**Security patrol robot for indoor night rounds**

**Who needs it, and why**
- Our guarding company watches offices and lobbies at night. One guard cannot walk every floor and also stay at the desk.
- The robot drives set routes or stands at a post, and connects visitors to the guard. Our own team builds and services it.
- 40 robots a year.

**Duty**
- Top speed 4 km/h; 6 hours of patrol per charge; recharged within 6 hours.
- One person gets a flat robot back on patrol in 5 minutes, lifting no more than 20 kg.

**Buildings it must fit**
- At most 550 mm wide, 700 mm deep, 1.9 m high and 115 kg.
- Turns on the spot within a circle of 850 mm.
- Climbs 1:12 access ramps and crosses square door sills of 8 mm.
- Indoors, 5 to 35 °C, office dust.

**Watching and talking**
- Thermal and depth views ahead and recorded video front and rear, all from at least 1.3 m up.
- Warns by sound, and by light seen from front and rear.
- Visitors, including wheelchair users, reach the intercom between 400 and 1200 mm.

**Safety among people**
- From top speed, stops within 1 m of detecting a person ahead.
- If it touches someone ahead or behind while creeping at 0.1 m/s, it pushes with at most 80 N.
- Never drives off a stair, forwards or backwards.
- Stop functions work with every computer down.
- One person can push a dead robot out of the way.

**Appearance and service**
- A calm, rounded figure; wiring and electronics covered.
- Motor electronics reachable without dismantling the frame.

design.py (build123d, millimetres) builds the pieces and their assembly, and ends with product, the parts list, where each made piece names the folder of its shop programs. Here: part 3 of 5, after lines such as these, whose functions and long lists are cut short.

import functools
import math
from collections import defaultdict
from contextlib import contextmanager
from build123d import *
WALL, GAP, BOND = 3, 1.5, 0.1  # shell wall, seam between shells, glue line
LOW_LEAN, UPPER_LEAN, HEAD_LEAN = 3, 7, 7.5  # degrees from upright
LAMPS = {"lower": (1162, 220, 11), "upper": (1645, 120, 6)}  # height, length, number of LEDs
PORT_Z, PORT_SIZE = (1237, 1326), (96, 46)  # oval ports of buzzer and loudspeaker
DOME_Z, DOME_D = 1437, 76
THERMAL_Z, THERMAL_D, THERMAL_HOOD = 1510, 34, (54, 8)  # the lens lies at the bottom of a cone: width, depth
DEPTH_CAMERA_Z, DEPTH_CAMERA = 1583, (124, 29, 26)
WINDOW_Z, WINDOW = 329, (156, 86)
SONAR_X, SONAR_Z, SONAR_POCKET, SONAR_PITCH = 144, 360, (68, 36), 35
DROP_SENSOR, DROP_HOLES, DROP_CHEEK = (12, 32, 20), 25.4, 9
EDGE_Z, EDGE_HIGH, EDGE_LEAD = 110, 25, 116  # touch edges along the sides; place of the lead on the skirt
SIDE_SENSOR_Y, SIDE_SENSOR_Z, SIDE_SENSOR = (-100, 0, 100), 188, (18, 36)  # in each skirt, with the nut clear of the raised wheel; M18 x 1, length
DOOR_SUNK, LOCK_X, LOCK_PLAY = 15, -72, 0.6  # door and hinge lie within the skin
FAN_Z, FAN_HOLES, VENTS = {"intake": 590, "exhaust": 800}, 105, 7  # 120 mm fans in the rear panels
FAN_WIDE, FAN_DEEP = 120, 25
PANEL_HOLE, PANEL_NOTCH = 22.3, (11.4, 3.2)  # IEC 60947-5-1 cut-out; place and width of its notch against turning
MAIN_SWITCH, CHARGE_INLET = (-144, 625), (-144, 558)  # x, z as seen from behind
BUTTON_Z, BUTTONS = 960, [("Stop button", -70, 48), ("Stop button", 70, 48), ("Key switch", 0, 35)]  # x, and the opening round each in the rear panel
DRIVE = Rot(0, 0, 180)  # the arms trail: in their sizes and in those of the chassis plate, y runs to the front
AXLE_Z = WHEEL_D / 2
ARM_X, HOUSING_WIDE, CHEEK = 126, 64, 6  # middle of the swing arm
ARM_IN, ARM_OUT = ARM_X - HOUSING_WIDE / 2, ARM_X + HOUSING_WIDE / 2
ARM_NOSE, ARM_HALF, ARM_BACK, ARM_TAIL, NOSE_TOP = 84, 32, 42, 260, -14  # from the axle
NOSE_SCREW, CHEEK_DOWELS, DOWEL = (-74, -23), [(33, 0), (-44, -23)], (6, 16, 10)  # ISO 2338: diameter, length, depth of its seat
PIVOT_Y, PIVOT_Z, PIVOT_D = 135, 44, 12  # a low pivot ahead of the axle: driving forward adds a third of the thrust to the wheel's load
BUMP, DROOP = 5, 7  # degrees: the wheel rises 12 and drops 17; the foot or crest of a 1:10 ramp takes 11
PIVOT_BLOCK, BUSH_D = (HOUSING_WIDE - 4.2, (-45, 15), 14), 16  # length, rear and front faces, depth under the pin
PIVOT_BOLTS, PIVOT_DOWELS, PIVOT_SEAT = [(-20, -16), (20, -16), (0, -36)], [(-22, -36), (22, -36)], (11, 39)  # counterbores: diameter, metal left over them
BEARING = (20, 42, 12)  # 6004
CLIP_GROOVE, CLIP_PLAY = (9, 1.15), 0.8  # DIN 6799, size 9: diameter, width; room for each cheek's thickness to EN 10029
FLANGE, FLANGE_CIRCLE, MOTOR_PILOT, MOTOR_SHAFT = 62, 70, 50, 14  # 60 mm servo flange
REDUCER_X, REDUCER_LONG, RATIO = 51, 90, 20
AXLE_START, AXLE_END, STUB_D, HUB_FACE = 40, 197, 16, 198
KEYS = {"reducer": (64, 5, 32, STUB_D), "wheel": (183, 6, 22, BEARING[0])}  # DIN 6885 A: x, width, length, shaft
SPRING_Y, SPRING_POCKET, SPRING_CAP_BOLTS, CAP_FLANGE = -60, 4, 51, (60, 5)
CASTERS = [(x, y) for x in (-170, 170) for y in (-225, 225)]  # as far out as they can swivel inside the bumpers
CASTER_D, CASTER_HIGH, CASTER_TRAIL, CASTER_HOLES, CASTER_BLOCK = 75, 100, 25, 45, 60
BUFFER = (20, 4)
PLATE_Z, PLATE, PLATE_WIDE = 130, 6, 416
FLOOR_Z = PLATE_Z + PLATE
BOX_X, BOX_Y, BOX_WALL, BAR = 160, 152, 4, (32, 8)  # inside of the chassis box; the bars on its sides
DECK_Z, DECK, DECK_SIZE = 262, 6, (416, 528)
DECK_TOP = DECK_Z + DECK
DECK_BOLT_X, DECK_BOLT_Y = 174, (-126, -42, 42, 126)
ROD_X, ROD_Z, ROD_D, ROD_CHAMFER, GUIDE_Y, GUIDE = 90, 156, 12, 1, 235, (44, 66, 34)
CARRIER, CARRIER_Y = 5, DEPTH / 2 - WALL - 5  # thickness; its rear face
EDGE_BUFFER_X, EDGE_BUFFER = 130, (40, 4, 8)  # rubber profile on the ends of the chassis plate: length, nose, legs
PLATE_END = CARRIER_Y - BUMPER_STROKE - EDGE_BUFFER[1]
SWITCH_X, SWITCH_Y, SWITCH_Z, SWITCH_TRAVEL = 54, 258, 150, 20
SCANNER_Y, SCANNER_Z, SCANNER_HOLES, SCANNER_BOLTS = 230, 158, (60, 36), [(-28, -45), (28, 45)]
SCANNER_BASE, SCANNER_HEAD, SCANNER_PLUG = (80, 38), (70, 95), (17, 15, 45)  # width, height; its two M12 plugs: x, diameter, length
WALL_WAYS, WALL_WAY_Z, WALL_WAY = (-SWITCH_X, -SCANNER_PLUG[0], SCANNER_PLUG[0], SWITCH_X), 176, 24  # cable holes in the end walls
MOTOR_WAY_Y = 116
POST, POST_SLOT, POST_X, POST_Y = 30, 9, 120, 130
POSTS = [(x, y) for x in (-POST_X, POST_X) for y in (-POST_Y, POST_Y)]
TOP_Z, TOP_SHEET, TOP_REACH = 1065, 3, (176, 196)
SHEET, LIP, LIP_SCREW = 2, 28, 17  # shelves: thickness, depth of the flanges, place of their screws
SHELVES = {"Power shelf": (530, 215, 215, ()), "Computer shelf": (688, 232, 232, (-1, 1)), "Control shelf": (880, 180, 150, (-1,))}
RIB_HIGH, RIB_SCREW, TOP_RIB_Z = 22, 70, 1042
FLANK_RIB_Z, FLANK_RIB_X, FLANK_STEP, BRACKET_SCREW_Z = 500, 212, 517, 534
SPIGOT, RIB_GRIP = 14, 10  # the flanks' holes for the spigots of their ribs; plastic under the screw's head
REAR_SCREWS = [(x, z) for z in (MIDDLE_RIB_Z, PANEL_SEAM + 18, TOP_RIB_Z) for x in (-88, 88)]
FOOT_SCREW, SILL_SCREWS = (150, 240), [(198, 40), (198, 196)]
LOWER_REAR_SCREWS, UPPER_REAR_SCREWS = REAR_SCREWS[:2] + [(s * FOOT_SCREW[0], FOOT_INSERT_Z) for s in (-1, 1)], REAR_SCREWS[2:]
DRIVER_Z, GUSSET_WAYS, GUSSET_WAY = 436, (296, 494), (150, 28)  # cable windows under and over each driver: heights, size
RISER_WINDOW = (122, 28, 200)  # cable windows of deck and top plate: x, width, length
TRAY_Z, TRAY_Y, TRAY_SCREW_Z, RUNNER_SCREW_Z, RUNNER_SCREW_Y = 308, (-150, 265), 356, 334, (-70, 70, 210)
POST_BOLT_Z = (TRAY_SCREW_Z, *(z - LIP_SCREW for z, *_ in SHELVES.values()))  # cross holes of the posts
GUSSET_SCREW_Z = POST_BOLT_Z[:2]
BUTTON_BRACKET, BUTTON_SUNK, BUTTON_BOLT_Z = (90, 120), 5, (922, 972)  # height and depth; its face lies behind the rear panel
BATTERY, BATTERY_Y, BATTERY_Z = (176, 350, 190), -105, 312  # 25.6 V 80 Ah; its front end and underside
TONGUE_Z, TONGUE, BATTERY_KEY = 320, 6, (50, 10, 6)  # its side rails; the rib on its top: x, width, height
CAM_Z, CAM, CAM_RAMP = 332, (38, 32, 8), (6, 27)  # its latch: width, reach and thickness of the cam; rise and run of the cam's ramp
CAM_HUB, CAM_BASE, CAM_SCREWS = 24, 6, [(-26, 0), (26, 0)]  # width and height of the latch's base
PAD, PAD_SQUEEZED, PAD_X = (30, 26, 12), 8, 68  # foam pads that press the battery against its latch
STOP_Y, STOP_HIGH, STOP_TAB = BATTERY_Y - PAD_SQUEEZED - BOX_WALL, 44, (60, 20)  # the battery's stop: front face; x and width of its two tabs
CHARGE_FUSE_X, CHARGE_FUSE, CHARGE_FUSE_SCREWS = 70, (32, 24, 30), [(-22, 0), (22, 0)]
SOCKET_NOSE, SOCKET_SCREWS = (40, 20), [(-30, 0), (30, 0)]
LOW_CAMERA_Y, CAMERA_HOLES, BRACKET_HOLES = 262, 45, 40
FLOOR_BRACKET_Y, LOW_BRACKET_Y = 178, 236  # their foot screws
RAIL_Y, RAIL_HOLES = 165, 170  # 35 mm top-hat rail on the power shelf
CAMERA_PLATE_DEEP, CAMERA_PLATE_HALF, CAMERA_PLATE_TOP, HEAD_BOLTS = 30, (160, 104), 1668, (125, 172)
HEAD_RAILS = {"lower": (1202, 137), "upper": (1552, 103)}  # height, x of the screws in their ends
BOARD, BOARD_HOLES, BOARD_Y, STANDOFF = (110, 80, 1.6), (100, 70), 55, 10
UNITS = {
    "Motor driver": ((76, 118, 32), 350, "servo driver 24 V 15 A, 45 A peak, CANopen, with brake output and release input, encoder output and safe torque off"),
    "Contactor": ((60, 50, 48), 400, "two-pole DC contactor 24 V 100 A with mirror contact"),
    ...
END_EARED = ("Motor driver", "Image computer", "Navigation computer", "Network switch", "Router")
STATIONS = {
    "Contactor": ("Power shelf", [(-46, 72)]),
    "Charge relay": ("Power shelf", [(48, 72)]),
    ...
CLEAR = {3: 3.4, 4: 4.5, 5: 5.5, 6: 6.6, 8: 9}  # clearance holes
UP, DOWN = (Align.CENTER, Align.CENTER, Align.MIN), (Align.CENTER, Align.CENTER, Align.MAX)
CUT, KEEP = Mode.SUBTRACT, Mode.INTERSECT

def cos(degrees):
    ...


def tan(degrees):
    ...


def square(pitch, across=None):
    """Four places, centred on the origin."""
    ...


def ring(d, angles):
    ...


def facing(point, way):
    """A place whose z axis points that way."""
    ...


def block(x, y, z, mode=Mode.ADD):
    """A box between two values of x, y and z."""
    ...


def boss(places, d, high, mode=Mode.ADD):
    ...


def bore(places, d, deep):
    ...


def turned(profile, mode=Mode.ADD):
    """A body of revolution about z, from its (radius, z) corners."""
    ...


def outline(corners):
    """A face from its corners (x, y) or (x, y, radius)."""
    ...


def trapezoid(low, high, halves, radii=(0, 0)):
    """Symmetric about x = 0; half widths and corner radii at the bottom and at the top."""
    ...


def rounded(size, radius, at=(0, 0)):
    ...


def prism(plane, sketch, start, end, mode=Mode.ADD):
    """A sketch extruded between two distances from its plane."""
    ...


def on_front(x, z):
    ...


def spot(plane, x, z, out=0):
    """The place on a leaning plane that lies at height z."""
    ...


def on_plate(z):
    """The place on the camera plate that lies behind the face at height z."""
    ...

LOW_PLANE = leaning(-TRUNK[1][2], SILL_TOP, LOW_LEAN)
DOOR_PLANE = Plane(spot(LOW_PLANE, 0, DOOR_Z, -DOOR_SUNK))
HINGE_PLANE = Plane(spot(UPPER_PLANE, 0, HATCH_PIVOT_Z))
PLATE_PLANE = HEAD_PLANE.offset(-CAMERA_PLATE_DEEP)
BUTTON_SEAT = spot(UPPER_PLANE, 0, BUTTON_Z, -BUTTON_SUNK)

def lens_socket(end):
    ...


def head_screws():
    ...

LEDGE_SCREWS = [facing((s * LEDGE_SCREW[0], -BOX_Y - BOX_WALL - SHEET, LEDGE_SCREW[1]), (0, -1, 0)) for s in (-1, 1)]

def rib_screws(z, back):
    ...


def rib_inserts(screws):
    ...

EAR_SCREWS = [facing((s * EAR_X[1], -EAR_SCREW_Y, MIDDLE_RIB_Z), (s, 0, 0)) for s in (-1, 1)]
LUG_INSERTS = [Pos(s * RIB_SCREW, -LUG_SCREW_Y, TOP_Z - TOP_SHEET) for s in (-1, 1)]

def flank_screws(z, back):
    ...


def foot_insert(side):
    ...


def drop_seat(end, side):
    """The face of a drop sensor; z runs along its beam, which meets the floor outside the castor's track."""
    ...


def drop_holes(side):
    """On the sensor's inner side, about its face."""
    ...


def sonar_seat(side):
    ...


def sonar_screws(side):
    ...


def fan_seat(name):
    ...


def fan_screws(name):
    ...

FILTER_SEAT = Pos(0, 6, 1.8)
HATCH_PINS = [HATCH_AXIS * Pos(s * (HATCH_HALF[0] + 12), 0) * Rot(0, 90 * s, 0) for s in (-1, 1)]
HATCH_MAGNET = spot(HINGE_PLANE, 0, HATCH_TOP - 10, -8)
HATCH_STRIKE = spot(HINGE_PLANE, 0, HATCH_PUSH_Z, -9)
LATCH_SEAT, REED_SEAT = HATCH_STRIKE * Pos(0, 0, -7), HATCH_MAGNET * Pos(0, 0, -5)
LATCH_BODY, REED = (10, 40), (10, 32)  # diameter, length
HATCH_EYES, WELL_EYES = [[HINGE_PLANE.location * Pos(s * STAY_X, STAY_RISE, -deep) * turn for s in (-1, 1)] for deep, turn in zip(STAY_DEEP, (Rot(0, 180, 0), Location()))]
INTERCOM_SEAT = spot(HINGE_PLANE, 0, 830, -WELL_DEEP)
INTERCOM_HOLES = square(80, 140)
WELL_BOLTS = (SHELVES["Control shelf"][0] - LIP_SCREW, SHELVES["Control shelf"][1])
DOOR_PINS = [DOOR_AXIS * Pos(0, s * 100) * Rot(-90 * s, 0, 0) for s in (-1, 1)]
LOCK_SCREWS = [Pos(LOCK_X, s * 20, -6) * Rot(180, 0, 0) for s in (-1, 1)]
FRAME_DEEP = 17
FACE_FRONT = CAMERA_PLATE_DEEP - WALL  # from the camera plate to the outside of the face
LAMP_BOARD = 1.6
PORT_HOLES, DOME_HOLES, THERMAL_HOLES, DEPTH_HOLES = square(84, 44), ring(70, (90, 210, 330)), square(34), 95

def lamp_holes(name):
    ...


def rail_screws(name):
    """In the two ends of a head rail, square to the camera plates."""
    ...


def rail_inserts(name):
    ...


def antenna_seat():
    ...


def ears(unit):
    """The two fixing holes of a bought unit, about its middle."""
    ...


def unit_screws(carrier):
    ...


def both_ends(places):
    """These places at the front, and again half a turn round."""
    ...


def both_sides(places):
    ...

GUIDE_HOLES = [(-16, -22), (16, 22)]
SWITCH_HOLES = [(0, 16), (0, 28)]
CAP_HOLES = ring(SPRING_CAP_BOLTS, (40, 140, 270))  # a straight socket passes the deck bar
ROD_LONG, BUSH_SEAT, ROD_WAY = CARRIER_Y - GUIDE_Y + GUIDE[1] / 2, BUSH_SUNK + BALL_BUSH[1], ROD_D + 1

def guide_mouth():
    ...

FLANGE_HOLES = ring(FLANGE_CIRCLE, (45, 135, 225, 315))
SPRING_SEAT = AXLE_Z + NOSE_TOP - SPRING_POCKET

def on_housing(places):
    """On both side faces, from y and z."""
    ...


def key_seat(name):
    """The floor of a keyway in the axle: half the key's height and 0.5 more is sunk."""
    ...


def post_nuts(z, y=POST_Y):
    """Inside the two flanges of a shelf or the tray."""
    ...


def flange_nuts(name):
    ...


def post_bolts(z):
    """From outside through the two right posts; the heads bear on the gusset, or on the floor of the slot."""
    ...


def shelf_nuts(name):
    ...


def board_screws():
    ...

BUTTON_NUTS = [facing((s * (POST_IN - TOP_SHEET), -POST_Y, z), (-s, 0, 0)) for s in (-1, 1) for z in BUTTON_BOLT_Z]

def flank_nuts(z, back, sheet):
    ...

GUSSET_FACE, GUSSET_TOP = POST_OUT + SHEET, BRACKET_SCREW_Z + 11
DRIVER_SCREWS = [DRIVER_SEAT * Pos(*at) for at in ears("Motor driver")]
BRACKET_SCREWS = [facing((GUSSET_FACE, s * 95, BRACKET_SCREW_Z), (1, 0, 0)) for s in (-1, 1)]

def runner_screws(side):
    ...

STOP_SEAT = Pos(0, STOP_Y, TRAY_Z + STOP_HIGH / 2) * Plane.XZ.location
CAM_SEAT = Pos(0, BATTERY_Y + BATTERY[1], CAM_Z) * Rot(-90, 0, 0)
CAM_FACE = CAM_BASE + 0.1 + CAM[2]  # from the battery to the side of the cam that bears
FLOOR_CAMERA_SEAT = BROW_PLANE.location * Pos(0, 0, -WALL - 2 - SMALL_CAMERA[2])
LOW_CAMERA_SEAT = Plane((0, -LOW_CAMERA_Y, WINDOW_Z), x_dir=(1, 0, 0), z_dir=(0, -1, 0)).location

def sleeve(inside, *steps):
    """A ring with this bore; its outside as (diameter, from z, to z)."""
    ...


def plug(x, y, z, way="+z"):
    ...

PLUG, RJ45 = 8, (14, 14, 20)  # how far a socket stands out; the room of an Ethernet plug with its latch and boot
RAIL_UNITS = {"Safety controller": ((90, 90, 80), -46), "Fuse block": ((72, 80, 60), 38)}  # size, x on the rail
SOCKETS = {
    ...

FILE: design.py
    "Safety controller": {name: plug(15 * (k % 6 - 2.5), 15 * (k // 6 - 2.5), 80) for k, name in enumerate((
        "left side 1", "left speed", "left driver", "right driver", "right speed", "right side 1",
        "left side 2", "front left", "front left edge", "front right edge", "front right", "right side 2",
        "left side 3", "coil", "left edge", "right edge", "front scanner", "right side 3",
        "front left drop", "rear left", "rear left edge", "rear right edge", "rear right", "front right drop",
        "rear left drop", "status", "hatch", "rear scanner", "power", "rear right drop",
        "left stop", "key", "right stop", "charge", "slope"))},
    "Fuse block": {"drives": plug(22, -26, 60), "19 V": plug(-24, -26, 60), "12 V": plug(-8, -26, 60), "safety": plug(0, 22, 60), "release": plug(7, -26, 60), "minus": plug(22, 22, 60),
                   "charge minus": plug(22, 8, 60), "switch": plug(36, 4, 48, "+x"), "frame": plug(36, -20, 30, "+x")},
    "Motor stator": {"motor": plug(36, 14, 74, "-z")},
    "Motor brake": {"brake": plug(36, 0, 100, "-z")},
    "Motor encoder": {"encoder": plug(36, -14, 128, "-z")},
    "Scanner": {name: plug(s * SCANNER_PLUG[0], SCANNER_BASE[0] / 2, WALL_WAY_Z - SCANNER_Z, "+y") for name, s in (("lan", -1), ("safety", 1))},
    "Wing edge": {"lead": plug(0, 0, 0, "-z")},
    "Skirt edge": {"lead": plug(EDGE_LEAD, 0, 0, "-z")},
    "Side sensor": {"lead": plug(0, 0, -SIDE_SENSOR[1], "-z")},
    "Drop sensor": {"lead": plug(0, 0, -DROP_SENSOR[2], "-z")},
    "Hatch switch": {"lead": plug(0, 0, -REED[1], "-z")},
    "Bumper switch": {"contacts": plug(0, 34, 16, "+y")},
    "Battery socket": {"plus": plug(11, 14, 12, "+y"), "minus": plug(-11, 14, 12, "+y"), "charge": plug(11, 14, 31, "+y"), "data": plug(-11, 14, 31, "+y")},
    "Depth camera": {"usb": plug(0, 0, 0, "-z")},
    "Small depth camera": {"usb": plug(0, 0, 0, "-z")},
    "Dome camera": {"lan": plug(0, 0, 0, "-z")},
    "Thermal camera": {"usb": plug(0, 0, -33, "-z")},
    "Loudspeaker": {"lead": plug(0, 0, -32, "-z")},
    "Buzzer": {"lead": plug(0, 0, -24, "-z")},
    "Intercom": {"lan": plug(-8, -40, 0, "-z"), "speaker": plug(8, -40, 0, "-z")},
    "Sonar": {"lead": plug(0, 0, -10, "-z")},
    "Fan": {"lead": plug(FAN_WIDE / 2, 0, -FAN_DEEP / 2, "+x")},
    "Corner lamp": {"lead": plug(0, 0, 4)},
    "Antenna": {"coax": plug(0, 0, -14, "-z")},
    "Stop button": {"contacts": plug(0, 0, -40, "-z")},
    "Key switch": {"contacts": plug(0, -4.5, -40, "-z"), "release": plug(0, 4.5, -40, "-z")},
    "Charge inlet": {"power": plug(0, -4.5, -28, "-z"), "pilot": plug(0, 4.5, -28, "-z")},
    "Main switch": {"battery": plug(0, 11, -35, "-z"), "load": plug(0, -11, -35, "-z")},
}


def plug_size(unit, name, size=(10, 9)):
    if unit == "Scanner":
        return SCANNER_PLUG[1], *SCANNER_PLUG[1:]
    return RJ45 if name == "lan" or (unit == "Network switch" and name != "power") else (*size, PLUG)


def sockets(unit, size=(10, 9)):
    """Keyed plugs, seated in their sockets."""
    for name, at in SOCKETS[unit].items():
        with Locations(at):
            Box(*plug_size(unit, name, size), align=UP)


def boxed_unit(unit):
    x, y, z = UNITS[unit][0]
    with BuildPart() as part:
        extrude(rounded((x, y), 4), z)
        if "computer" in unit:
            for k in range(-6, 7):
                block((11 * k - 3.5, 11 * k + 3.5), (-y / 2, y / 2), (z - 12, z), CUT)
        for u, v in ears(unit):
            prism(Plane.XY, rounded((14, 18) if unit in END_EARED else (18, 14), 3, (u, v)), 0, 2)
        boss(ears(unit), CLEAR[4], 2, CUT)
        sockets(unit)
    return part.part


def din_rail():
    """EN 60715, 35 x 7.5."""
    half = [(13.5, 0), (13.5, 6.5), (17.5, 6.5), (17.5, 7.5), (12.5, 7.5), (12.5, 1)]
    with BuildPart() as part:
        prism(Plane.YZ, outline(half + [(-y, z) for y, z in half[::-1]]), -RAIL_HOLES / 2 - 10, RAIL_HOLES / 2 + 10)
        boss(both_sides([(RAIL_HOLES / 2, 0)]), CLEAR[4], 1, CUT)
    return part.part

def rail_unit(unit):
    """z = 0 is the top of the rail; its clips grip under both edges."""
    x, y, z = RAIL_UNITS[unit][0]
    with BuildPart() as part:
        extrude(rounded((x, y), 3), z)
        for s in (-1, 1):
            prism(Plane.YZ, outline([(s * 17.5, 0), (s * 17.5, -1), (s * 16.8, -1), (s * 17.8, -5), (s * 19.5, -5), (s * 19.5, 0)]), 3 - x / 2, x / 2 - 3)
        sockets(unit)
    return part.part


def output_holes():
    return [Pos(x, y, ARM_IN - CHEEK) for x, y in FLANGE_HOLES]


def input_holes():
    return [Pos(x, REDUCER_LONG, REDUCER_X + y) * Rot(-90, 0, 0) for x, y in FLANGE_HOLES]


def reducer_case():
    """z is the distance from the robot's middle, y runs to the motor."""
    h, inlet = FLANGE / 2, Pos(0, REDUCER_LONG, REDUCER_X) * Rot(-90, 0, 0)
    with BuildPart() as part:
        prism(Plane.XY, rounded((FLANGE, FLANGE), 4), REDUCER_X - h, ARM_IN - CHEEK)
        boss([(0, 0, ARM_IN - CHEEK)], 36, 3)
        boss([inlet * Pos(0, 0, h - REDUCER_LONG)], 58, REDUCER_LONG - h)
        prism(Plane(inlet), rounded((FLANGE, FLANGE), 4), -16, 0)
        bore([(0, 0, ARM_IN)], 30.1, ARM_IN - AXLE_START + 5)
        bore([inlet], 30.1, REDUCER_LONG)
        bore([inlet], MOTOR_PILOT, 3)
        bore(output_holes(), 5, 17)
        bore(input_holes(), 5, 12)
    return part.part


def reducer_output():
    with BuildPart() as part:
        boss([(0, 0, AXLE_START - 4.9)], 30, ARM_IN - CHEEK - AXLE_START + 7)
        bore([(0, 0, ARM_IN)], STUB_D, ARM_IN)
        block((-2.5, 2.5), (0, STUB_D / 2 + 2.3), (0, ARM_IN), CUT)
    return part.part


def reducer_input():
    """z = 0 is the motor's flange."""
    with BuildPart() as part:
        boss([(0, 0, 15.5 - REDUCER_LONG)], 30, REDUCER_LONG - 20)
        bore([(0, 0, 0)], MOTOR_SHAFT, 32)
        block((-2.5, 2.5), (0, 9.3), (-32, 0), CUT)
    return part.part


def motor_socket(unit):
    for at in SOCKETS[unit].values():
        x, y, z = at.position
        block((16, x + 5), (y - 5, y + 5), (z, z + 10))
    sockets(unit)


def motor_stator():
    with BuildPart() as part:
        extrude(rounded((60, 60), 4), 85)
        boss([(x, y, 8) for x, y in ring(FLANGE_CIRCLE + 6, (45, 135, 225, 315))], 17, 77, CUT)
        boss([(0, 0, -2.5)], MOTOR_PILOT - 0.04, 2.5)
        motor_socket("Motor stator")
        Hole(MOTOR_SHAFT / 2 + 0.03)
        boss([(0, 0, 12)], 30, 64, CUT)
        boss(FLANGE_HOLES, CLEAR[5], 8, CUT)
    return part.part


def motor_tail(unit, d, low, high, room):
    with BuildPart() as part:
        boss([(0, 0, low)], d, high - low)
        motor_socket(unit)
        boss([(0, 0, low)], 10.06, high - low - 6 * (unit == "Motor encoder"), CUT)
        boss([(0, 0, room[1])], room[0], room[2], CUT)
    return part.part


def motor_rotor():
    """Keyed shaft, magnets, brake disc and code disc."""
    with BuildPart() as part:
        add(sleeve(0, (MOTOR_SHAFT, -30, 84.9), (29, 12.1, 75.9), (10, 84.9, 132), (44, 100.3, 103.7), (28, 126.5, 127.5)))
        block((-2.5, 2.5), (0, 9), (-28, -8))
    return part.part


def caster_plate():
    with BuildPart() as part:
        prism(Plane.XY, rounded((60, 60), 6), -3, 0)
        boss([(0, 0, -9)], 48, 6)
        boss([(0, 0, -20)], 14, 11)
        boss([(0, 0, -22)], 20, 2)
        bore(square(CASTER_HOLES), CLEAR[6], 3)
    return part.part


CASTER_AXLE = Pos(0, CASTER_TRAIL, CASTER_D / 2 - CASTER_HIGH) * Rot(0, 90, 0)


def caster_fork():
    drop = CASTER_D / 2 - CASTER_HIGH
    with BuildPart() as part:
        boss([(0, 0, -19.95)], 50, 10.9)
        for s in (-1, 1):
            prism(Plane.YZ, outline([(-18, -15), (CASTER_TRAIL - 7, drop - 11, 8), (CASTER_TRAIL + 13, drop - 7, 8), (18, -15)]), *sorted((s * 14, s * 16.5)))
        with Locations(CASTER_AXLE):
            Cylinder(4, 34)
        bore([(0, 0, 0)], 14.06, 20)
    return part.part


def caster_wheel():
    half = [(4.03, 13.9), (10, 13.9), (12, 9), (27, 9), (29, 12.5), (CASTER_D / 2, 12.5, 5)]
    with BuildPart() as part:
        turned(half + [(r, -z, *rest) for r, z, *rest in half[::-1]])
    return part.part


def underside(places):
    return [Pos(*at) * Rot(180, 0, 0) for at in places]


def scanner():
    """Its beam lies in the middle of the slot."""
    (wide, base), (d, top) = SCANNER_BASE, SCANNER_HEAD
    with BuildPart() as part:
        extrude(rounded((wide, wide), 8), base)
        turned([(0, base), (d / 2, base), (d / 2, 54), (d / 2 - 4, 54), (d / 2, top - 8), (d / 2, top, 3), (0, top)])
        bore(underside(square(*SCANNER_HOLES)), 4, 8)
        boss(SOCKETS["Scanner"].values(), *SCANNER_PLUG[1:])
    return part.part


def drop_sensor():
    wide, high, deep = DROP_SENSOR
    with BuildPart() as part:
        prism(Plane.YZ, rounded((high, deep), 2, (0, -deep / 2)), -wide / 2, wide / 2)
        bore([(0, s * 4) for s in (-1, 1)], 7, 0.5)
        boss(drop_holes(1), 3.2, wide, CUT)
        sockets("Drop sensor", (8, 8))
    return part.part


def side_sensor():
    """Fitted from outside; z = 0 is the outside of the skirt."""
    d, long = SIDE_SENSOR
    return round_unit("Side sensor", [(0, -long), (d / 2 - 0.5, -long), (d / 2, 0.5 - long), (d / 2, 0), (d / 2 + 3, 0), (d / 2 + 3, 2, 1), (6, 2), (6, 1.5), (0, 1.5)], (8, 8))


def tape_switch(unit, long, thick):
    with BuildPart() as part:
        extrude(rounded((long, EDGE_HIGH), 4), thick)
        fillet(part.faces().sort_by(Axis.Z)[-1].edges(), 2)
        sockets(unit, (7, 7))
    return part.part


def bumper_switch():
    with BuildPart() as part:
        block((-10, 10), (-22, 34), (0, 24))
        bore([facing((0, -22, SWITCH_Z - FLOOR_Z), (0, -1, 0))], 6.1, 10 + SWITCH_TRAVEL)
        boss(SWITCH_HOLES, CLEAR[4], 24, CUT)
        sockets("Bumper switch")
    return part.part


POLES, DATA_PINS = [(-10, 0), (10, 0)], [(0, -5), (0, 5)]


def cam_screws():
    return [CAM_SEAT * Pos(*at) for at in CAM_SCREWS]


def battery():
    """Its contacts are sunk. The rib on its top lets it through the doorway one way only."""
    (x, y, z), front, (key_x, key_wide, key_high) = BATTERY, BATTERY_Y, BATTERY_KEY
    side = [(x / 2, front), (x / 2 + TONGUE, front + 15), (x / 2 + TONGUE, front + y)]
    with BuildPart() as part:
        prism(Plane.XZ, rounded((x, z), 4, (0, BATTERY_Z + z / 2)), -front - y, -front)
        chamfer(part.faces().sort_by(Axis.Y)[0].edges(), 3)
        prism(Plane.XY, outline(side + [(-a, b) for a, b in side[::-1]]), TONGUE_Z - TONGUE / 2, TONGUE_Z + TONGUE / 2)
        prism(Plane.XZ, rounded((key_wide, 2 * key_high), 2, (key_x, BATTERY_Z + z)), -front - y, -front - 3)
        prism(Plane.XY, rounded((116, 56), 14, (0, front + y)) - rounded((96, 40), 8, (0, front + y)), BATTERY_Z + z / 2 - 8, BATTERY_Z + z / 2 + 8)
        for pins, d in ((POLES, 8.05), (DATA_PINS, 2.55)):
            bore([STOP_SEAT * Pos(*at, STOP_Y - front) for at in pins], d, 19)
        bore(cam_screws(), 4, 8)
    return part.part


def battery_latch_base():
    with BuildPart() as part:
        extrude(rounded((64, CAM_HUB), 6), 3)
        boss([(0, 0)], CAM_HUB - 2, CAM_BASE)
        Hole(6.03)
        boss([(0, 0)], 18, 3, CUT)
        boss(CAM_SCREWS, CLEAR[4], 3, CUT)
    return part.part


def battery_latch_cam():
    """A wedge cam with a wing knob, a quarter turn on the battery's rear face; y points down. Its thin edge enters the slot first, and draws the battery home onto a flat land."""
    (wide, reach, thick), (ramp, run) = CAM, CAM_RAMP
    with BuildPart() as part:
        boss([(0, 0, CAM_FACE - thick)], 2 * reach, thick)
        prism(Plane.XY, trapezoid(-CAM_HUB / 2, reach + 1, (wide / 2,) * 2, (11, 0)), 0, CAM_FACE, KEEP)
        prism(Plane.XZ, outline([(wide / 2 - run, CAM_FACE), (wide / 2, CAM_FACE - ramp), (wide / 2, CAM_FACE)]), -reach, -CAM_HUB / 2, CUT)
        add(sleeve(0, (17, 0.5, 2.95), (12, 2.95, CAM_FACE - thick)))
        prism(Plane.XY, rounded((wide - 2, 6), 2.5), CAM_FACE, CAM_FACE + 12)
    return part.part


def charge_fuse():
    with BuildPart() as part:
        extrude(rounded(CHARGE_FUSE[:2], 2), CHARGE_FUSE[2])
        extrude(rounded((56, 14), 3), 4)
        boss(CHARGE_FUSE_SCREWS, CLEAR[4], 4, CUT)
        sockets("Charge fuse", (12, 12))
    return part.part


def battery_socket():
    """z = 0 is the front of the battery's stop."""
    with BuildPart() as part:
        extrude(rounded((44, 28), 2), 40)
        extrude(rounded((76, 28), 2), 4)
        prism(Plane.XY, rounded(SOCKET_NOSE, 3), STOP_Y - BATTERY_Y + 4, 0)
        boss(SOCKET_SCREWS, CLEAR[4], 4, CUT)
        for pins, d in ((POLES, 8), (DATA_PINS, 2.5)):
            boss([(*at, -26) for at in pins], d, 26)
        sockets("Battery socket", (14, 14))
    return part.part


def stereo_camera(unit, size, holes, d):
    long, high, deep = size
    with BuildPart() as part:
        extrude(rounded((long, high), high / 2 - 0.5), deep)
        fillet(part.faces().sort_by(Axis.Z)[-1].edges(), 2)
        bore([(k * long, 0, deep) for k in (-0.38, -0.09, 0.09, 0.38)], 10, 1)
        bore(underside(both_sides([(holes / 2, 0)])), d, 7)
        sockets(unit, (9, 7))
    return part.part


def dome_camera():
    with BuildPart() as part:
        boss([(0, 0)], DOME_D + 8, 20)
        with BuildSketch(Plane.XZ):
            with BuildLine():
                Polyline((0, FACE_FRONT + 18), (0, 20), (DOME_D / 2, 20), (DOME_D / 2, FACE_FRONT))
                RadiusArc((DOME_D / 2, FACE_FRONT), (0, FACE_FRONT + 18), -49.2)
            make_face()
        revolve(axis=Axis.Z)
        bore(underside(DOME_HOLES), 3, 8)
        sockets("Dome camera")
    return part.part


def thermal_camera():
    """Its germanium lens looks through an open hole of the face."""
    top = FACE_FRONT + 3 - THERMAL_HOOD[1]
    with BuildPart() as part:
        prism(Plane.XY, rounded((44, 44), 4), -33, -TOP_SHEET)
        turned([(0, -TOP_SHEET), (THERMAL_D / 2, -TOP_SHEET), (THERMAL_D / 2, top, 1.5), (12, top), (9, top - 4), (0, top - 2)])
        bore([(x, y, -TOP_SHEET) for x, y in THERMAL_HOLES], 3, 8)
        sockets("Thermal camera")
    return part.part


def sounder(unit, d):
    deep = -SOCKETS[unit]["lead"].position.Z
    with BuildPart() as part:
        prism(Plane.XY, rounded((96, 56), 6), -TOP_SHEET - 3, -TOP_SHEET)
        loft([Plane.XY.offset(-TOP_SHEET - 3) * rounded((74, 40), 18), Plane.XY.offset(-16) * rounded((d, d), d / 2 - 2)])
        boss([(0, 0, -deep)], d, deep - 16)
        bore(PORT_HOLES, CLEAR[3], 6)
        sockets(unit)
    return part.part


def intercom():
    with BuildPart() as part:
        extrude(rounded((104, 170), 8), 26)
        boss([(0, -48, 26)], 30, 3)
        bore([(0, 62, 26)], 14, 2)
        for k in range(6):
            prism(Plane.XY, rounded((64, 4), 1.9, (0, 9 * k - 10)), 24, 26, CUT)
        bore(underside(INTERCOM_HOLES), 4, 8)
        sockets("Intercom")
    return part.part


def sonar():
    """A sender and a receiver on one case."""
    cans = [(s * SONAR_PITCH / 2, 0) for s in (-1, 1)]
    with BuildPart() as part:
        prism(Plane.XY, rounded((64, 30), 6), -10, 0)
        prism(Plane.XY, rounded((12, 52), 4), -2, 0)
        boss(cans, 24, 10)
        bore([(x, y, 10) for x, y in cans], 20, 1)
        bore([(0, s * 22) for s in (-1, 1)], CLEAR[3], 2)
        sockets("Sonar")
    return part.part


def fan():
    with BuildPart() as part:
        prism(Plane.XY, rounded((FAN_WIDE, FAN_WIDE), 6), -FAN_DEEP, 0)
        bore([(0, 0)], 114, FAN_DEEP)
        boss([(0, 0, -FAN_DEEP)], 42, 22)
        for angle in (0, 90):
            prism(Plane.XY, Rot(0, 0, angle) * rounded((118, 5), 0), -FAN_DEEP, 3 - FAN_DEEP)
        for r in range(27, 55, 7):
            turned([(r - 1, -FAN_DEEP), (r + 1, -FAN_DEEP), (r + 1, 2 - FAN_DEEP), (r - 1, 2 - FAN_DEEP)])
        with PolarLocations(37, 7):
            with Locations((0, 0, -12)):
                Box(35, 22, 1.5, rotation=(35, 0, 0))
        bore(square(FAN_HOLES), 4.3, FAN_DEEP)
        sockets("Fan")
    return part.part


def round_unit(unit, profile, size=(10, 9)):
    with BuildPart() as part:
        turned(profile)
        sockets(unit, size)
    return part.part


def panel_lug():
    boss([(0, PANEL_NOTCH[0], 0.5 - WALL)], PANEL_NOTCH[1] - 0.3, WALL - 1)


def panel_unit(unit, deep, head):
    """A 22 mm unit that is fitted from outside; z = 0 is the outside of the panel."""
    with BuildPart() as part:
        turned([(0, -deep), (10.5, -deep), (10.5, -16), (11, -16), (11, 0), *head])
        panel_lug()
        sockets(unit, (8, 8))
    return part.part


def latch_body():
    d, long = LATCH_BODY
    with BuildPart() as part:
        turned([(0, -long), (d / 2, -long), (d / 2, 0), (d / 2 + 1, 0), (d / 2 + 1, 1), (2.55, 1), (2.55, 4 - long), (0, 4 - long)])
    return part.part


def main_switch():
    """Fitted from inside; z = 0 is the outside of the panel."""
    with BuildPart() as part:
        turned([(0, -35), (21, -35), (21, -WALL - 1), (14, -WALL - 1), (14, -WALL), (11, -WALL), (11, 7), (0, 7)])
        block((-9, 9), (-3, 3), (7, 22))
        panel_lug()
        sockets("Main switch", (12, 12))
    return part.part


def lock_body():
    with BuildPart() as part:
        boss([(0, 0, 0.1 - FRAME_DEEP - LOCK_PLAY)], 19, FRAME_DEEP + LOCK_PLAY + 4.9)
        prism(Plane.XY, rounded((22, 50), 8), -8, -6)
        Hole(6.03)
        bore([(0, s * 20) for s in (-1, 1)], CLEAR[3], 8)
    return part.part


def lock_cam():
    back = -FRAME_DEEP - LOCK_PLAY
    with BuildPart() as part:
        boss([(0, 0, back)], 12, 5.1 - back)
        boss([(0, 0, 5.1)], 15, 1)
        prism(Plane.XY, rounded((46, 16), 7, (-15, 0)), back - 3, back)
        block((-0.8, 0.8), (-4, 4), (0, 7), CUT)
    return part.part


# ================================================================ Putting it together
# The screws of running gear, guide rods, guide blocks and posts are set in thread-locking compound
places = defaultdict(list)  # piece: the place of each copy
bodies = defaultdict(list)
joins, cables, order = [], [], [[]]
ORIGIN, HALF_TURN, FLIP = Location(), Rot(0, 0, 180), Rot(180, 0, 0)
ENDS, SIDES = {"front": ORIGIN, "rear": HALF_TURN}, {"left": -1, "right": 1}
FEET = {"Panel foot": 1, "Mirrored panel foot": -1}
FORWARD, OUTWARD, BELOW, ABOVE = (0, -1, 0), (1, 0, 0), (0, 0, -1), (0, 0, 1)


def direction(at, way=ABOVE):
    return [round(v, 5) for v in (at * Pos(way)).position - at.position]


def point(at):
    return [round(v, 3) for v in at.position]


def new_copy(piece, at, body):
    places[piece].append(at)
    bodies[body].append(f"{piece}-{len(places[piece])}")
    return bodies[body][-1]


def fit(piece, spots, way=ABOVE, travel=60, body="frame", to=None, by=None):
    """Puts in copies of a piece, each from that way in its own axes, and joins them to a copy that is there."""
    spots = [at if isinstance(at, Location) else Pos(*at) for at in spots]
    steps = defaultdict(list)
    for at in spots:
        steps[tuple(direction(at, way))].append(new_copy(piece, at, body))
    order[-1] += [{"put": names, "from": way, "travel": travel} for way, names in steps.items()]
    names = bodies[body][-len(spots):]
    joins.extend([name, to, by] for name in names if to)
    return names


def fit_unit(parts, way, travel):
    """Puts in the parts of one bought unit in one step."""
    names = [new_copy(*part) for part in parts]
    order[-1].append({"put": names, "from": way, "travel": travel})
    return names


def screw(kind, d, long, spots, body="frame", travel=0):
    """Drives screws, each straight along its axis."""
    return fit(f"{kind} screw {'M' * (kind != 'Tapping')}{d}x{long}", spots, travel=travel or long + 3, body=body)


@contextmanager
def bench(name, way, travel):
    """What is fitted meanwhile is built aside, and then put in as one."""
    order.append([])
    yield
    steps = order.pop()
    order[-1] += [{"group": name, "steps": steps}, {"put": [f"@{name}"], "from": way, "travel": travel}]


def clinch_nuts(sheet, spots):
    fit("Clinch nut", spots, travel=8, to=sheet, by="press")


def inserts(carrier, spots):
    fit("Threaded insert", spots, travel=12, to=carrier, by="press")


def dowels(carrier, spots, body="frame"):
    fit("Dowel", lift(spots, -DOWEL[2]), travel=20, body=body, to=carrier, by="press")


def lift(spots, by):
    return [at * Pos(0, 0, by) for at in spots]


def level(spots, z, turn=ORIGIN):
    return [Pos(x, y, z) * turn for x, y in spots]


def on_drive(x, y, z):
    return DRIVE * Pos(x, y, z)


def stand_units(carrier, z):
    for unit, (on, spots) in STATIONS.items():
        if on == carrier:
            fit(unit, level(spots, z), travel=40)
    screw("Button", 4, 8, level(unit_screws(carrier), z + 2))


def weld_chassis():
    plate, = fit("Chassis plate", [DRIVE * Pos(0, 0, PLATE_Z)])
    sides = fit("Side wall", [turn * Plane.YZ.offset(BOX_X).location * Pos(0, FLOOR_Z) for turn in ENDS.values()], (0, 1, 0), 20, to=plate, by="weld")
    ends = fit("End wall", [turn * Plane.XZ.offset(BOX_Y).location * Pos(0, FLOOR_Z) for turn in ENDS.values()], travel=130, to=plate, by="weld")
    bars = fit("Deck bar", [turn * Pos(DECK_BOLT_X - 6, 0, DECK_Z - BAR[1]) for turn in ENDS.values()], travel=20)
    joins.extend([[a, b, "weld"] for a in sides + bars for b in ends] + [[a, b, "weld"] for a, b in zip(bars, sides)])
    fit("Wall grommet", [turn * facing((x, -BOX_Y - BOX_WALL, WALL_WAY_Z), FORWARD) for turn in ENDS.values() for x in WALL_WAYS], travel=12)
    fit("Floor grommet", [on_drive(0, MOTOR_WAY_Y, FLOOR_Z)], travel=15)
    fit("Edge buffer", [turn * Pos(s * EDGE_BUFFER_X, -PLATE_END, PLATE_Z + PLATE / 2) for turn in ENDS.values() for s in (-1, 1)], FORWARD, 20, to=plate, by="glue")
    for k, (x, y) in enumerate(CASTERS, 1):
        at = Pos(x, y, CASTER_HIGH)
        fit("Caster block", [(x, y, PLATE_Z)], BELOW, 20)
        fit_unit([("Caster plate", at, "frame"), ("Caster fork", at, f"caster {k}"), ("Caster wheel", at * CASTER_AXLE, f"caster wheel {k}")], BELOW, 20)
        screw("Cap", 6, 40, [at * Pos(u, v, -3) * FLIP for u, v in square(CASTER_HOLES)], travel=110)


def build_drive(side, s):
    """s is the side in the axes of the running gear."""
    arm, wheel, rotor = f"{side} arm", f"{side} wheel", f"{side} rotor"
    axle = on_drive(0, 0, AXLE_Z) * Rot(0, 90 * s, 0)  # z outward along the axle
    middle, foot = on_drive(s * ARM_X, 0, AXLE_Z), on_drive(s * ARM_X, PIVOT_Y, PIVOT_Z)
    pivot = foot * Rot(0, 90 * s, 0)
    motor = DRIVE * Plane((s * REDUCER_X, REDUCER_LONG, AXLE_Z), x_dir=(-s, 0, 0), z_dir=(0, 1, 0)).location
    gap, radius = PLATE_Z - BUFFER[1] - PIVOT_Z, 0.42 * BUFFER[0]
    # The buffers stand where housing and tails reach them at the ends of the swing
    nose, tail = [(gap - (AXLE_Z + ARM_HALF - PIVOT_Z) / cos(swing)) / tan(swing) - radius for swing in (BUMP, DROOP)]
    fit("Buffer", [on_drive(s * ARM_X, PIVOT_Y - nose, PLATE_Z), on_drive(s * (ARM_IN - CHEEK / 2), PIVOT_Y + tail, PLATE_Z)], BELOW, 12, to="Chassis plate-1", by="glue")
    with bench(f"{side} drive", BELOW, 130):
        housing, = fit("Bearing housing", [middle], body=arm)
        dowels(housing, [middle * at for at in on_housing(CHEEK_DOWELS)], arm)
        rings = []
        for x, way in ((ARM_IN, -s), (ARM_OUT - BEARING[2], s)):
            if way == s:
                fit("Bearing spacer", [axle * Pos(0, 0, ARM_IN + BEARING[2])], body=arm)
                shaft, = fit("Axle", [axle], travel=125, body=wheel)
            rings.append(fit_unit([("Bearing outer ring", axle * Pos(0, 0, x), arm), ("Bearing inner ring", axle * Pos(0, 0, x), wheel)], direction(DRIVE, (way, 0, 0)), 60))
        joins.extend([inner, shaft, "press"] for _, inner in rings)
        for piece, x, way in (("Arm cheek", ARM_IN - CHEEK / 2, -s), ("Outer cheek", ARM_OUT + CHEEK / 2, s)):
            fit(piece, [DRIVE * Plane.YZ.offset(s * x + CHEEK / 2).location * Pos(0, AXLE_Z)], (0, 0, way), 70, arm)
            screw("Button", 6, 16, [DRIVE * facing((s * x + way * CHEEK / 2, NOSE_SCREW[0], AXLE_Z + NOSE_SCREW[1]), (way, 0, 0))], arm)
        with bench(f"{side} pivot", ABOVE, 100):
            pivot_block, = fit("Pivot block", [foot])
            dowels(pivot_block, [on_drive(s * ARM_X + u, PIVOT_Y + v, PLATE_Z) for u, v in PIVOT_DOWELS])
            fit("Flanged bush", [pivot * turn * Pos(0, 0, PIVOT_BLOCK[0] / 2) for turn in (ORIGIN, FLIP)], travel=25, to=pivot_block, by="press")
        fit("Pivot pin", [pivot], travel=90, body=arm)
        fit("Retaining clip", [pivot * turn * Pos(0, 0, HOUSING_WIDE / 2 + CHEEK + CLIP_PLAY) for turn in (ORIGIN, FLIP)], (-1, 0, 0), 20, arm)
        for name in KEYS:
            fit(f"{name.title()} key", [axle * key_seat(name).location], travel=8, body=wheel)
        *_, coupling = fit_unit([("Reducer case", axle, arm), ("Reducer output", axle, wheel), ("Reducer input", motor, rotor)], direction(axle, BELOW), 60)
        screw("Cap", 5, 90, [axle * Pos(x, y, ARM_OUT + CHEEK) for x, y in FLANGE_HOLES], arm)
        *_, armature = fit_unit([(part, motor, arm) for part in ("Motor stator", "Motor brake", "Motor encoder")] + [("Motor rotor", motor, rotor)], direction(motor), 40)
        joins.append([armature, coupling, "press"])
        screw("Cap", 5, 16, [motor * Pos(x, y, 8) for x, y in FLANGE_HOLES], arm, 160)
        with bench(f"{side} hub", direction(axle), 50):
            hub, = fit("Wheel hub", [axle], body=wheel)
            fit("Tread", [axle], body=wheel, to=hub, by="overmould")
        fit("End washer", [axle * Pos(0, 0, HUB_FACE)], travel=20, body=wheel)
        screw("Cap", 8, 20, [axle * Pos(0, 0, HUB_FACE + 4)], wheel)
    screw("Cap", 6, 45, [on_drive(s * ARM_X + u, PIVOT_Y + v, PLATE_Z - PIVOT_SEAT[1]) * FLIP for u, v in PIVOT_BOLTS], travel=115)
    fit("Arm spring", [on_drive(s * ARM_X, SPRING_Y, SPRING_SEAT)], travel=165)
    cap = on_drive(s * ARM_X, SPRING_Y, FLOOR_Z)
    order[-1].append({"put": [new_copy("Spring cap", cap, "frame")], "path": [(0, 0, 45), direction(DRIVE, (-s * 30, 0, 0)), (0, 0, 100)]})
    screw("Hex", 5, 40, [cap * Pos(u, v, CAP_FLANGE[1]) for u, v in CAP_HOLES], travel=165)


def build_end(end, turn):
    """Scanner, bumper slide, switches and ledge. The slide is built on the bench, one guide at a time."""
    body, away, middle = f"{end} bumper", direction(turn, FORWARD), turn * Pos(0, -SCANNER_Y)
    rods = [turn * facing((s * ROD_X, -CARRIER_Y, ROD_Z), (0, 1, 0)) for s in (-1, 1)]
    guides = [turn * Pos(s * ROD_X, -GUIDE_Y, FLOOR_Z) for s in (-1, 1)]
    with bench(f"{end} scanner", away, 160):
        fit("Scanner bracket", [middle])
        fit("Scanner", [middle * Pos(0, 0, SCANNER_Z)], travel=20)
        screw("Button", 4, 8, [middle * at for at in level(square(*SCANNER_HOLES), SCANNER_Z - TOP_SHEET, FLIP)])
    screw("Button", 4, 8, [middle * at for at in level(SCANNER_BOLTS, FLOOR_Z + TOP_SHEET)])
    with bench(f"{end} slide", ABOVE, 200):
        fit("Bumper carrier", [turn * Plane.XZ.offset(CARRIER_Y).location], body=body)
        fit("Guide rod", rods, travel=10, body=body)
        screw("Countersunk", 5, 12, [at * Pos(0, 0, -CARRIER) * FLIP for at in rods], body)
        fit("Bumper spring", rods, travel=115)
        for k, guide in enumerate(guides, 1):
            with bench(f"{end} guide {k}", direction(turn, (0, 1, 0)), 80):
                holder, = fit("Guide block", [guide])
                fit("Ball bush", [guide * guide_mouth() * Pos(0, 0, -BUSH_SEAT)], travel=70, to=holder, by="glue")
        fit("Rod washer", lift(rods, ROD_LONG), travel=10, body=body)
        screw("Button", 6, 16, lift(rods, ROD_LONG + 1.6), body)
    screw("Cap", 5, 40, [guide * Pos(x, y, GUIDE[2]) for guide in guides for x, y in GUIDE_HOLES])
    for k, s in enumerate((-1, 1), 1):
        switch = turn * Pos(s * SWITCH_X, -SWITCH_Y, FLOOR_Z)
        fit_unit([("Bumper switch", switch, "frame"), ("Switch plunger", turn * facing((s * SWITCH_X, -CARRIER_Y, SWITCH_Z), (0, 1, 0)), f"{end} switch {k}")], ABOVE, 130)
        screw("Cap", 4, 30, [switch * Pos(x, y, 24) for x, y in SWITCH_HOLES])
    fit("Slot ledge", [turn], travel=70)
    screw("Button", 4, 8, [turn * at for at in LEDGE_SCREWS])


def equip_tray():
    tray, = fit("Battery tray", [ORIGIN])
    stop, = fit("Battery stop", [STOP_SEAT], (0, 1, 0), 70, to=tray, by="weld")
    clinch_nuts(tray, post_nuts(TRAY_SCREW_Z))
    fit("Battery pad", [STOP_SEAT * Pos(s * PAD_X, 0, -BOX_WALL) for s in (-1, 1)], BELOW, 20, to=stop, by="glue")
    for piece, s in (("Battery runner", 1), ("Mirrored battery runner", -1)):
        fit(piece, [ORIGIN], (-s, 0, 0), 20)
        screw("Tapping", 2.9, 9.5, runner_screws(s))
    fit("Battery socket", [STOP_SEAT])
    screw("Button", 4, 8, [STOP_SEAT * Pos(*at, 4) for at in SOCKET_SCREWS])
    holder = STOP_SEAT * Pos(CHARGE_FUSE_X, 0)
    fit("Charge fuse", [holder])
    screw("Button", 4, 8, [holder * Pos(*at, 4) for at in CHARGE_FUSE_SCREWS])


def equip_shelf(name):
    z = SHELVES[name][0]
    sheet, = fit(name, [(0, 0, z)])
    clinch_nuts(sheet, level(shelf_nuts(name), z - SHEET, FLIP) + [Pos(0, 0, z) * at for at in flange_nuts(name)])
    if name == "Control shelf":
        fit("Standoff", level(board_screws(), z - SHEET), BELOW, 15, to=sheet, by="press")
        fit("Interface board", [(0, BOARD_Y, z - SHEET + STANDOFF)], travel=20)
        screw("Button", 3, 8, level(board_screws(), z - SHEET + STANDOFF + BOARD[2]))
    stand_units(name, z)
    if name == "Power shelf":
        fit_camera("Floor camera bracket", FLOOR_CAMERA_SEAT, FLOOR_BRACKET_Y, z)
        rail, = fit("Top hat rail", [(0, RAIL_Y, z)])
        screw("Button", 4, 8, level(both_sides([(RAIL_HOLES / 2, RAIL_Y)]), z + 1))
        for unit, (_, x) in RAIL_UNITS.items():
            fit(unit, [(x, RAIL_Y, z + 7.5)], travel=20, to=rail, by="snap")


def raise_posts(side, turn):
    feet = [turn * Pos(POST_X, s * POST_Y, DECK_TOP) for s in (-1, 1)]
    fit("Post", feet, OUTWARD, 110)
    screw("Cap", 8, 25, [at * Pos(0, 0, -DECK) * FLIP for at in feet])
    with bench(f"{side} gusset", direction(turn, OUTWARD), 80):
        gusset, = fit("Gusset", [turn])
        clinch_nuts(gusset, [turn * at * Pos(0, 0, -SHEET) * FLIP for at in DRIVER_SCREWS + BRACKET_SCREWS])
        fit("Gusset edge strip", [turn * Pos(GUSSET_FACE, 0, z) * Plane.YZ.location for z in GUSSET_WAYS], travel=10, to=gusset, by="glue")


def bolt_posts(turn, z):
    screw("Cap", 4, 40 if z in GUSSET_SCREW_Z else 30, [turn * at for at in post_bolts(z)], travel=50)


def equip_buttons():
    seat = HALF_TURN * BUTTON_SEAT
    bracket, = fit("Button bracket", [seat])
    clinch_nuts(bracket, [HALF_TURN * at for at in BUTTON_NUTS])
    for unit, x, _ in BUTTONS:
        through_panel(unit, seat * Pos(x, 0), TOP_SHEET)

def build_tower():
    """Tray, shelves and button bracket are bolted to the left posts; then the right posts close on them from the side, so nothing has to slide between two posts."""
    with bench("tower", ABOVE, 30):
        deck, = fit("Deck", [(0, 0, DECK_TOP)])
        fit("Deck edge strip", level(both_sides([(RISER_WINDOW[0], 0)]), DECK_TOP), travel=10, to=deck, by="glue")
        stand_units("Deck", DECK_TOP)
        fit_camera("Low camera bracket", LOW_CAMERA_SEAT, LOW_BRACKET_Y, DECK_TOP)
        raise_posts("left", HALF_TURN)
        with bench("battery tray", OUTWARD, 320):
            equip_tray()
        bolt_posts(HALF_TURN, TRAY_SCREW_Z)
        for name, z in zip(SHELVES, POST_BOLT_Z[1:]):
            with bench(name.lower(), OUTWARD, 320):
                equip_shelf(name)
            bolt_posts(HALF_TURN, z)
        with bench("button bracket", OUTWARD, 320):
            equip_buttons()
        screw("Cap", 4, 30, [HALF_TURN * post_bolts(z)[0] for z in BUTTON_BOLT_Z], travel=50)
        raise_posts("right", ORIGIN)
        for z in POST_BOLT_Z:
            bolt_posts(ORIGIN, z)
        screw("Cap", 4, 30, [post_bolts(z)[1] for z in BUTTON_BOLT_Z], travel=50)
        with bench("top plate", ABOVE, 50):
            sheet, = fit("Top plate", [(0, 0, TOP_Z)])
            fit("Top edge strip", level(both_sides([(RISER_WINDOW[0], 0)]), TOP_Z), travel=10, to=sheet, by="glue")
            clinch_nuts(sheet, level(unit_screws("Top plate"), TOP_Z - TOP_SHEET, FLIP))
            clinch_nuts(sheet, [turn * at for turn in ENDS.values() for at in flank_nuts(TOP_RIB_Z, TOP_REACH[0], TOP_SHEET)])
            stand_units("Top plate", TOP_Z)
        screw("Cap", 8, 20, level(POSTS, TOP_Z))
    screw("Cap", 8, 16, level(both_sides([(DECK_BOLT_X, y) for y in DECK_BOLT_Y]), DECK_TOP + SHEET))
    for (side, s), turn in zip(SIDES.items(), (HALF_TURN, ORIGIN)):
        for piece, end in (("Sill", -1), ("Mirrored sill", 1)):
            fit(piece, [turn], OUTWARD, 80)
            screw("Button", 4, 12, [turn * Pos(x, end * y, DECK_TOP + 6) for x, y in SILL_SCREWS], travel=130)
        fit("Motor driver", [Pos(s * GUSSET_FACE, 0, DRIVER_Z) * Rot(0, 90 * s, 0)], travel=120)
        screw("Button", 4, 8, [turn * at for at in lift(DRIVER_SCREWS, 2)])
        with bench(f"{side} flank bracket", (s, 0, 0), 110):
            bracket, = fit("Flank bracket", [turn])
            clinch_nuts(bracket, [turn * at for at in flank_nuts(FLANK_RIB_Z, FLANK_RIB_X, SHEET)])
        screw("Button", 4, 8, [turn * at for at in lift(BRACKET_SCREWS, SHEET)])


def fit_camera(bracket, seat, foot_y, z):
    with bench(bracket.lower(), ABOVE, 40):
        fit(bracket, [ORIGIN])
        fit("Small depth camera", [seat], travel=20)
        screw("Button", 3, 6, [seat * Pos(s * CAMERA_HOLES / 2, 0, -SHEET) * FLIP for s in (-1, 1)])
    screw("Button", 4, 8, level(both_sides([(BRACKET_HOLES / 2, -foot_y)]), z + SHEET))


def equip_plate(end, turn):
    def seat(z):
        return turn * on_plate(z)

    def from_behind(z, spots, more=0):
        return [seat(z) * Pos(x, y, -TOP_SHEET - more) * FLIP for x, y in spots]

    plate, = fit("Camera plate", [turn])
    clinch_nuts(plate, [turn * at for at in level(both_sides([(HEAD_BOLTS[0], -HEAD_BOLTS[1])]), TOP_Z + TOP_SHEET)])
    for name, (z, *_) in LAMPS.items():
        fit(f"{name.title()} lamp board", [seat(z)], travel=20)
        housing, = fit(f"{name.title()} lamp housing", [seat(z) * Pos(0, 0, LAMP_BOARD)], travel=20)
        screw("Tapping", 2.9, 13, from_behind(z, lamp_holes(name)))
        fit(f"{name.title()} lamp lens", [seat(z) * Pos(0, 0, FACE_FRONT - 4)], travel=20, to=housing, by="glue")
    fit("Dome camera", [seat(DOME_Z)], travel=30)
    screw("Button", 3, 8, from_behind(DOME_Z, DOME_HOLES))
    if end == "front":
        for z, unit in zip(PORT_Z, ("Buzzer", "Loudspeaker")):
            fit("Sound port", [seat(z)], travel=30)
            fit(unit, [seat(z)], BELOW, 30)
            screw("Tapping", 2.9, 13, from_behind(z, PORT_HOLES, 3))
        camera, = fit("Thermal camera", [seat(THERMAL_Z)], BELOW, 40)
        screw("Button", 3, 8, [seat(THERMAL_Z) * Pos(*at) for at in THERMAL_HOLES])
        fit("Thermal hood", [seat(THERMAL_Z)], travel=30, to=camera, by="glue")
        fit("Depth camera", [seat(DEPTH_CAMERA_Z)], travel=30)
        screw("Button", 4, 8, from_behind(DEPTH_CAMERA_Z, both_sides([(DEPTH_HOLES / 2, 0)])))


def build_head():
    with bench("head frame", ABOVE, 80):
        equip_plate("front", ORIGIN)
        for name in HEAD_RAILS:
            for side, turn in (("right", ORIGIN), ("left", HALF_TURN)):
                with bench(f"{name} {side} rail", (0, 1, 0), 40):
                    rail, = fit(f"{name.title()} head rail", [turn])
                    inserts(rail, [turn * at for at in rail_screws(name) + rail_inserts(name)])
                    if name == "upper":
                        fit("Antenna", [turn * antenna_seat()], travel=30)
                        fit("Antenna nut", [turn * antenna_seat() * Pos(0, 0, -4) * FLIP], travel=25)
        for end, turn in ENDS.items():
            if end == "rear":
                with bench("rear camera plate", (0, 1, 0), 40):
                    equip_plate(end, turn)
            screw("Button", 4, 10, [turn * spot(PLATE_PLANE, s * x, z) for z, x in HEAD_RAILS.values() for s in (-1, 1)])
    screw("Button", 4, 10, level(both_ends(both_sides([HEAD_BOLTS])), TOP_Z - TOP_SHEET, FLIP), travel=280)


def bond(piece, turn, shell, spots=(), way=(0, 1, 0)):
    """Bonds a printed carrier behind a shell, and sets its inserts."""
    carrier, = fit(piece, [turn], way, 70, to=shell, by="glue")
    if spots:
        inserts(carrier, [turn * at for at in spots])
    return carrier


def fit_fan(name, shell):
    """A fan blows toward its struts: they face inward at the intake, and outward at the exhaust."""
    seat = HALF_TURN * fan_seat(name)
    duct = bond(f"{name.title()} duct", HALF_TURN, shell)
    fit("Filter mat", [seat * FILTER_SEAT], (0, 1, 0), 125, to=duct, by="rests")
    if name == "intake":
        fit("Fan", [seat], BELOW, 30)
    else:
        fit("Fan", [seat * Pos(0, 0, -FAN_DEEP) * FLIP], ABOVE, 30)
    screw("Tapping", 3.5, 32, [HALF_TURN * at for at in lift(fan_screws(name), FAN_DEEP)])


def screw_carriers(turn):
    """The feet of a lower panel from above, and its rib from the sides."""
    screw("Button", 4, 12, [turn * at for at in level(both_sides([(FOOT_SCREW[0], -FOOT_SCREW[1])]), DECK_TOP + 6)], travel=470)
    screw("Button", 4, 12, [turn * at for at in EAR_SCREWS], travel=90)


def fit_drop_sensor(end, side):
    seat = ENDS[end] * drop_seat(end, side)
    fit("Drop sensor", [seat], BELOW, 30)
    screw("Tapping", 2.9, 19, [seat * at for at in lift(drop_holes(side), DROP_SENSOR[0])])


def equip_nose():
    shell, = fit("Lower front panel", [Rot(-LOW_LEAN, 0, 0)])
    bond("Front rib", ORIGIN, shell)
    for piece in FEET:
        bond(piece, ORIGIN, shell)
    with bench("window bezel", direction(LOW_PLANE.location, BELOW), 70):
        bezel = bond("Window bezel", ORIGIN, shell)
        for s in SIDES.values():
            fit_drop_sensor("front", s)
    fit("Window pane", [spot(LOW_PLANE, 0, WINDOW_Z, -4.5)], travel=20, to=bezel, by="glue")
    for piece, s in (("Mirrored sonar bezel", -1), ("Sonar bezel", 1)):
        bond(piece, ORIGIN, shell)
        fit("Sonar", [sonar_seat(s)], BELOW, 30)
        screw("Tapping", 2.9, 9.5, lift(sonar_screws(s), 2))


DOOR = HALF_TURN * DOOR_PLANE.location


def equip_tail():
    shell, = fit("Lower rear panel", [HALF_TURN * Rot(-LOW_LEAN, 0, 0)])
    with bench("battery door", direction(DOOR, BELOW), 90):
        frame = bond("Door frame", HALF_TURN, shell)
        fit("Battery door", [DOOR], body="battery door")
        fit("Hinge pin", [DOOR * at * Pos(0, 0, -40) for at in DOOR_PINS], travel=60, to=frame, by="glue")
    fit_unit([("Lock body", DOOR * Pos(LOCK_X, 0), "battery door"), ("Lock cam", DOOR * Pos(LOCK_X, 0), "door lock")], direction(DOOR, BELOW), 40)
    screw("Tapping", 2.9, 9.5, [DOOR * at for at in lift(LOCK_SCREWS, 2)], "battery door")
    fit_fan("intake", shell)
    fit("Main switch", [HALF_TURN * on_front(*MAIN_SWITCH)], BELOW, 40)
    fit("Panel nut", [HALF_TURN * on_front(*MAIN_SWITCH)], travel=30)
    through_panel("Charge inlet", HALF_TURN * on_front(*CHARGE_INLET), WALL)
    for piece, s in (("Mirrored drop bezel", -1), ("Drop bezel", 1)):
        bond(piece, HALF_TURN, shell, way=direction(LOW_PLANE.location, BELOW))
        fit_drop_sensor("rear", s)


def through_panel(unit, at, wall):
    fit(unit, [at], travel=60)
    fit("Panel nut", [at * Pos(0, 0, -wall) * FLIP], travel=55)


def fit_eyes(spots, body):
    fit("Stay eye", spots, travel=10, body=body)
    screw("Tapping", 2.9, 9.5, lift(spots, 1), body)


def hang_shells():
    """The flanks and the rear panels come off by screws from outside; with the flanks off, the hidden screws of the front lie open."""
    with bench("rear rib", (0, 1, 0), 60):
        carrier, = fit("Rear rib", [HALF_TURN])
        inserts(carrier, [HALF_TURN * at for at in rib_inserts(REAR_SCREWS[:4])])
    for piece, s in FEET.items():
        with bench(f"rear {piece.lower()}", (0, 1, 0), 60):
            carrier, = fit(piece, [HALF_TURN])
            inserts(carrier, [HALF_TURN * at for at in foot_insert(s)])
    screw_carriers(HALF_TURN)
    with bench("lower front panel", FORWARD, 120):
        equip_nose()
    screw_carriers(ORIGIN)
    with bench("upper front panel", FORWARD, 120):
        shell, = fit("Upper front panel", [Rot(-UPPER_LEAN, 0, 0)])
        bond("Top rib", ORIGIN, shell, LUG_INSERTS)
        with bench("intercom well", direction(HINGE_PLANE.location, BELOW), 40):
            well = bond("Intercom well", ORIGIN, shell, rib_screws(*WELL_BOLTS))
            fit("Intercom", [INTERCOM_SEAT], travel=70)
            screw("Button", 4, 8, [INTERCOM_SEAT * Pos(x, y, -3) * FLIP for x, y in INTERCOM_HOLES])
            fit("Hatch switch", [REED_SEAT], BELOW, 45, to=well, by="glue")
            latch, _ = fit_unit([("Push latch", LATCH_SEAT, "frame"), ("Latch plunger", HATCH_STRIKE, "push latch")], direction(LATCH_SEAT), 60)
            joins.append([latch, well, "glue"])
            fit_eyes(WELL_EYES, "frame")
            with bench("hatch", direction(HINGE_PLANE.location), 50):
                hatch, = fit("Hatch", [ORIGIN], body="hatch")
                fit("Magnet", [HATCH_MAGNET], BELOW, 10, "hatch", hatch, "glue")
                fit("Latch strike", [HATCH_STRIKE], BELOW, 10, "hatch", hatch, "glue")
                fit_eyes(HATCH_EYES, "hatch")
            fit("Hatch pin", lift(HATCH_PINS, -30), travel=35, to=well, by="glue")
    screw("Button", 4, 10, lift(rib_screws(*WELL_BOLTS), SHEET))
    with bench("rear top rib", (0, 1, 0), 70):
        carrier, = fit("Top rib", [HALF_TURN])
        inserts(carrier, [HALF_TURN * at for at in LUG_INSERTS + rib_inserts(REAR_SCREWS[4:])])
    screw("Button", 4, 10, [turn * at for turn in ENDS.values() for at in lift(LUG_INSERTS, TOP_SHEET)])
    build_head()
    for side, turn in (("right", ORIGIN), ("left", HALF_TURN)):
        ribs = {"Lower flank rib": flank_screws(FLANK_RIB_Z, FLANK_RIB_X), "Upper flank rib": flank_screws(TOP_RIB_Z, TOP_REACH[0])}
        with bench(f"{side} flank", direction(turn, OUTWARD), 130):
            shell, = fit("Flank", [turn])
            for piece in ribs:
                bond(piece, turn, shell, way=(-1, 0, 0))
            for piece, end in (("Corner lens", -1), ("Mirrored corner lens", 1)):
                lens = bond(piece, turn, shell, way=(-1, 0, 0))
                fit("Corner lamp", [turn * lens_socket(end)], travel=20, to=lens, by="glue")
        screw("Button", 4, 16, [turn * at * FLIP * Pos(0, 0, RIB_GRIP) for spots in ribs.values() for at in spots], travel=45)
    fit("Battery", [ORIGIN], (0, 1, 0), 420, "battery")
    fit_unit([("Battery latch", CAM_SEAT, "battery"), ("Battery latch cam", CAM_SEAT, "battery latch")], ABOVE, 30)
    screw("Button", 4, 10, lift(cam_screws(), 3), "battery")
    with bench("lower rear panel", (0, 1, 0), 120):
        equip_tail()
    screw("Button", 4, 10, [HALF_TURN * on_front(*at) for at in LOWER_REAR_SCREWS])
    with bench("upper rear panel", (0, 1, 0), 120):
        shell, = fit("Upper rear panel", [HALF_TURN * Rot(-UPPER_LEAN, 0, 0)])
        fit_fan("exhaust", shell)
    screw("Button", 4, 10, [HALF_TURN * on_front(*at) for at in UPPER_REAR_SCREWS])
    for end, turn in ENDS.items():
        with bench(f"{end} head shell", direction(turn, FORWARD), 240):
            shell, = fit("Head shell", [turn])
            bond(f"{end.title()} face", turn * Rot(-HEAD_LEAN, 0, 0), shell, way=direction(Rot(HEAD_LEAN, 0, 0), (0, 1, 0)))
        screw("Button", 4, 10, [turn * at for at in head_screws()])
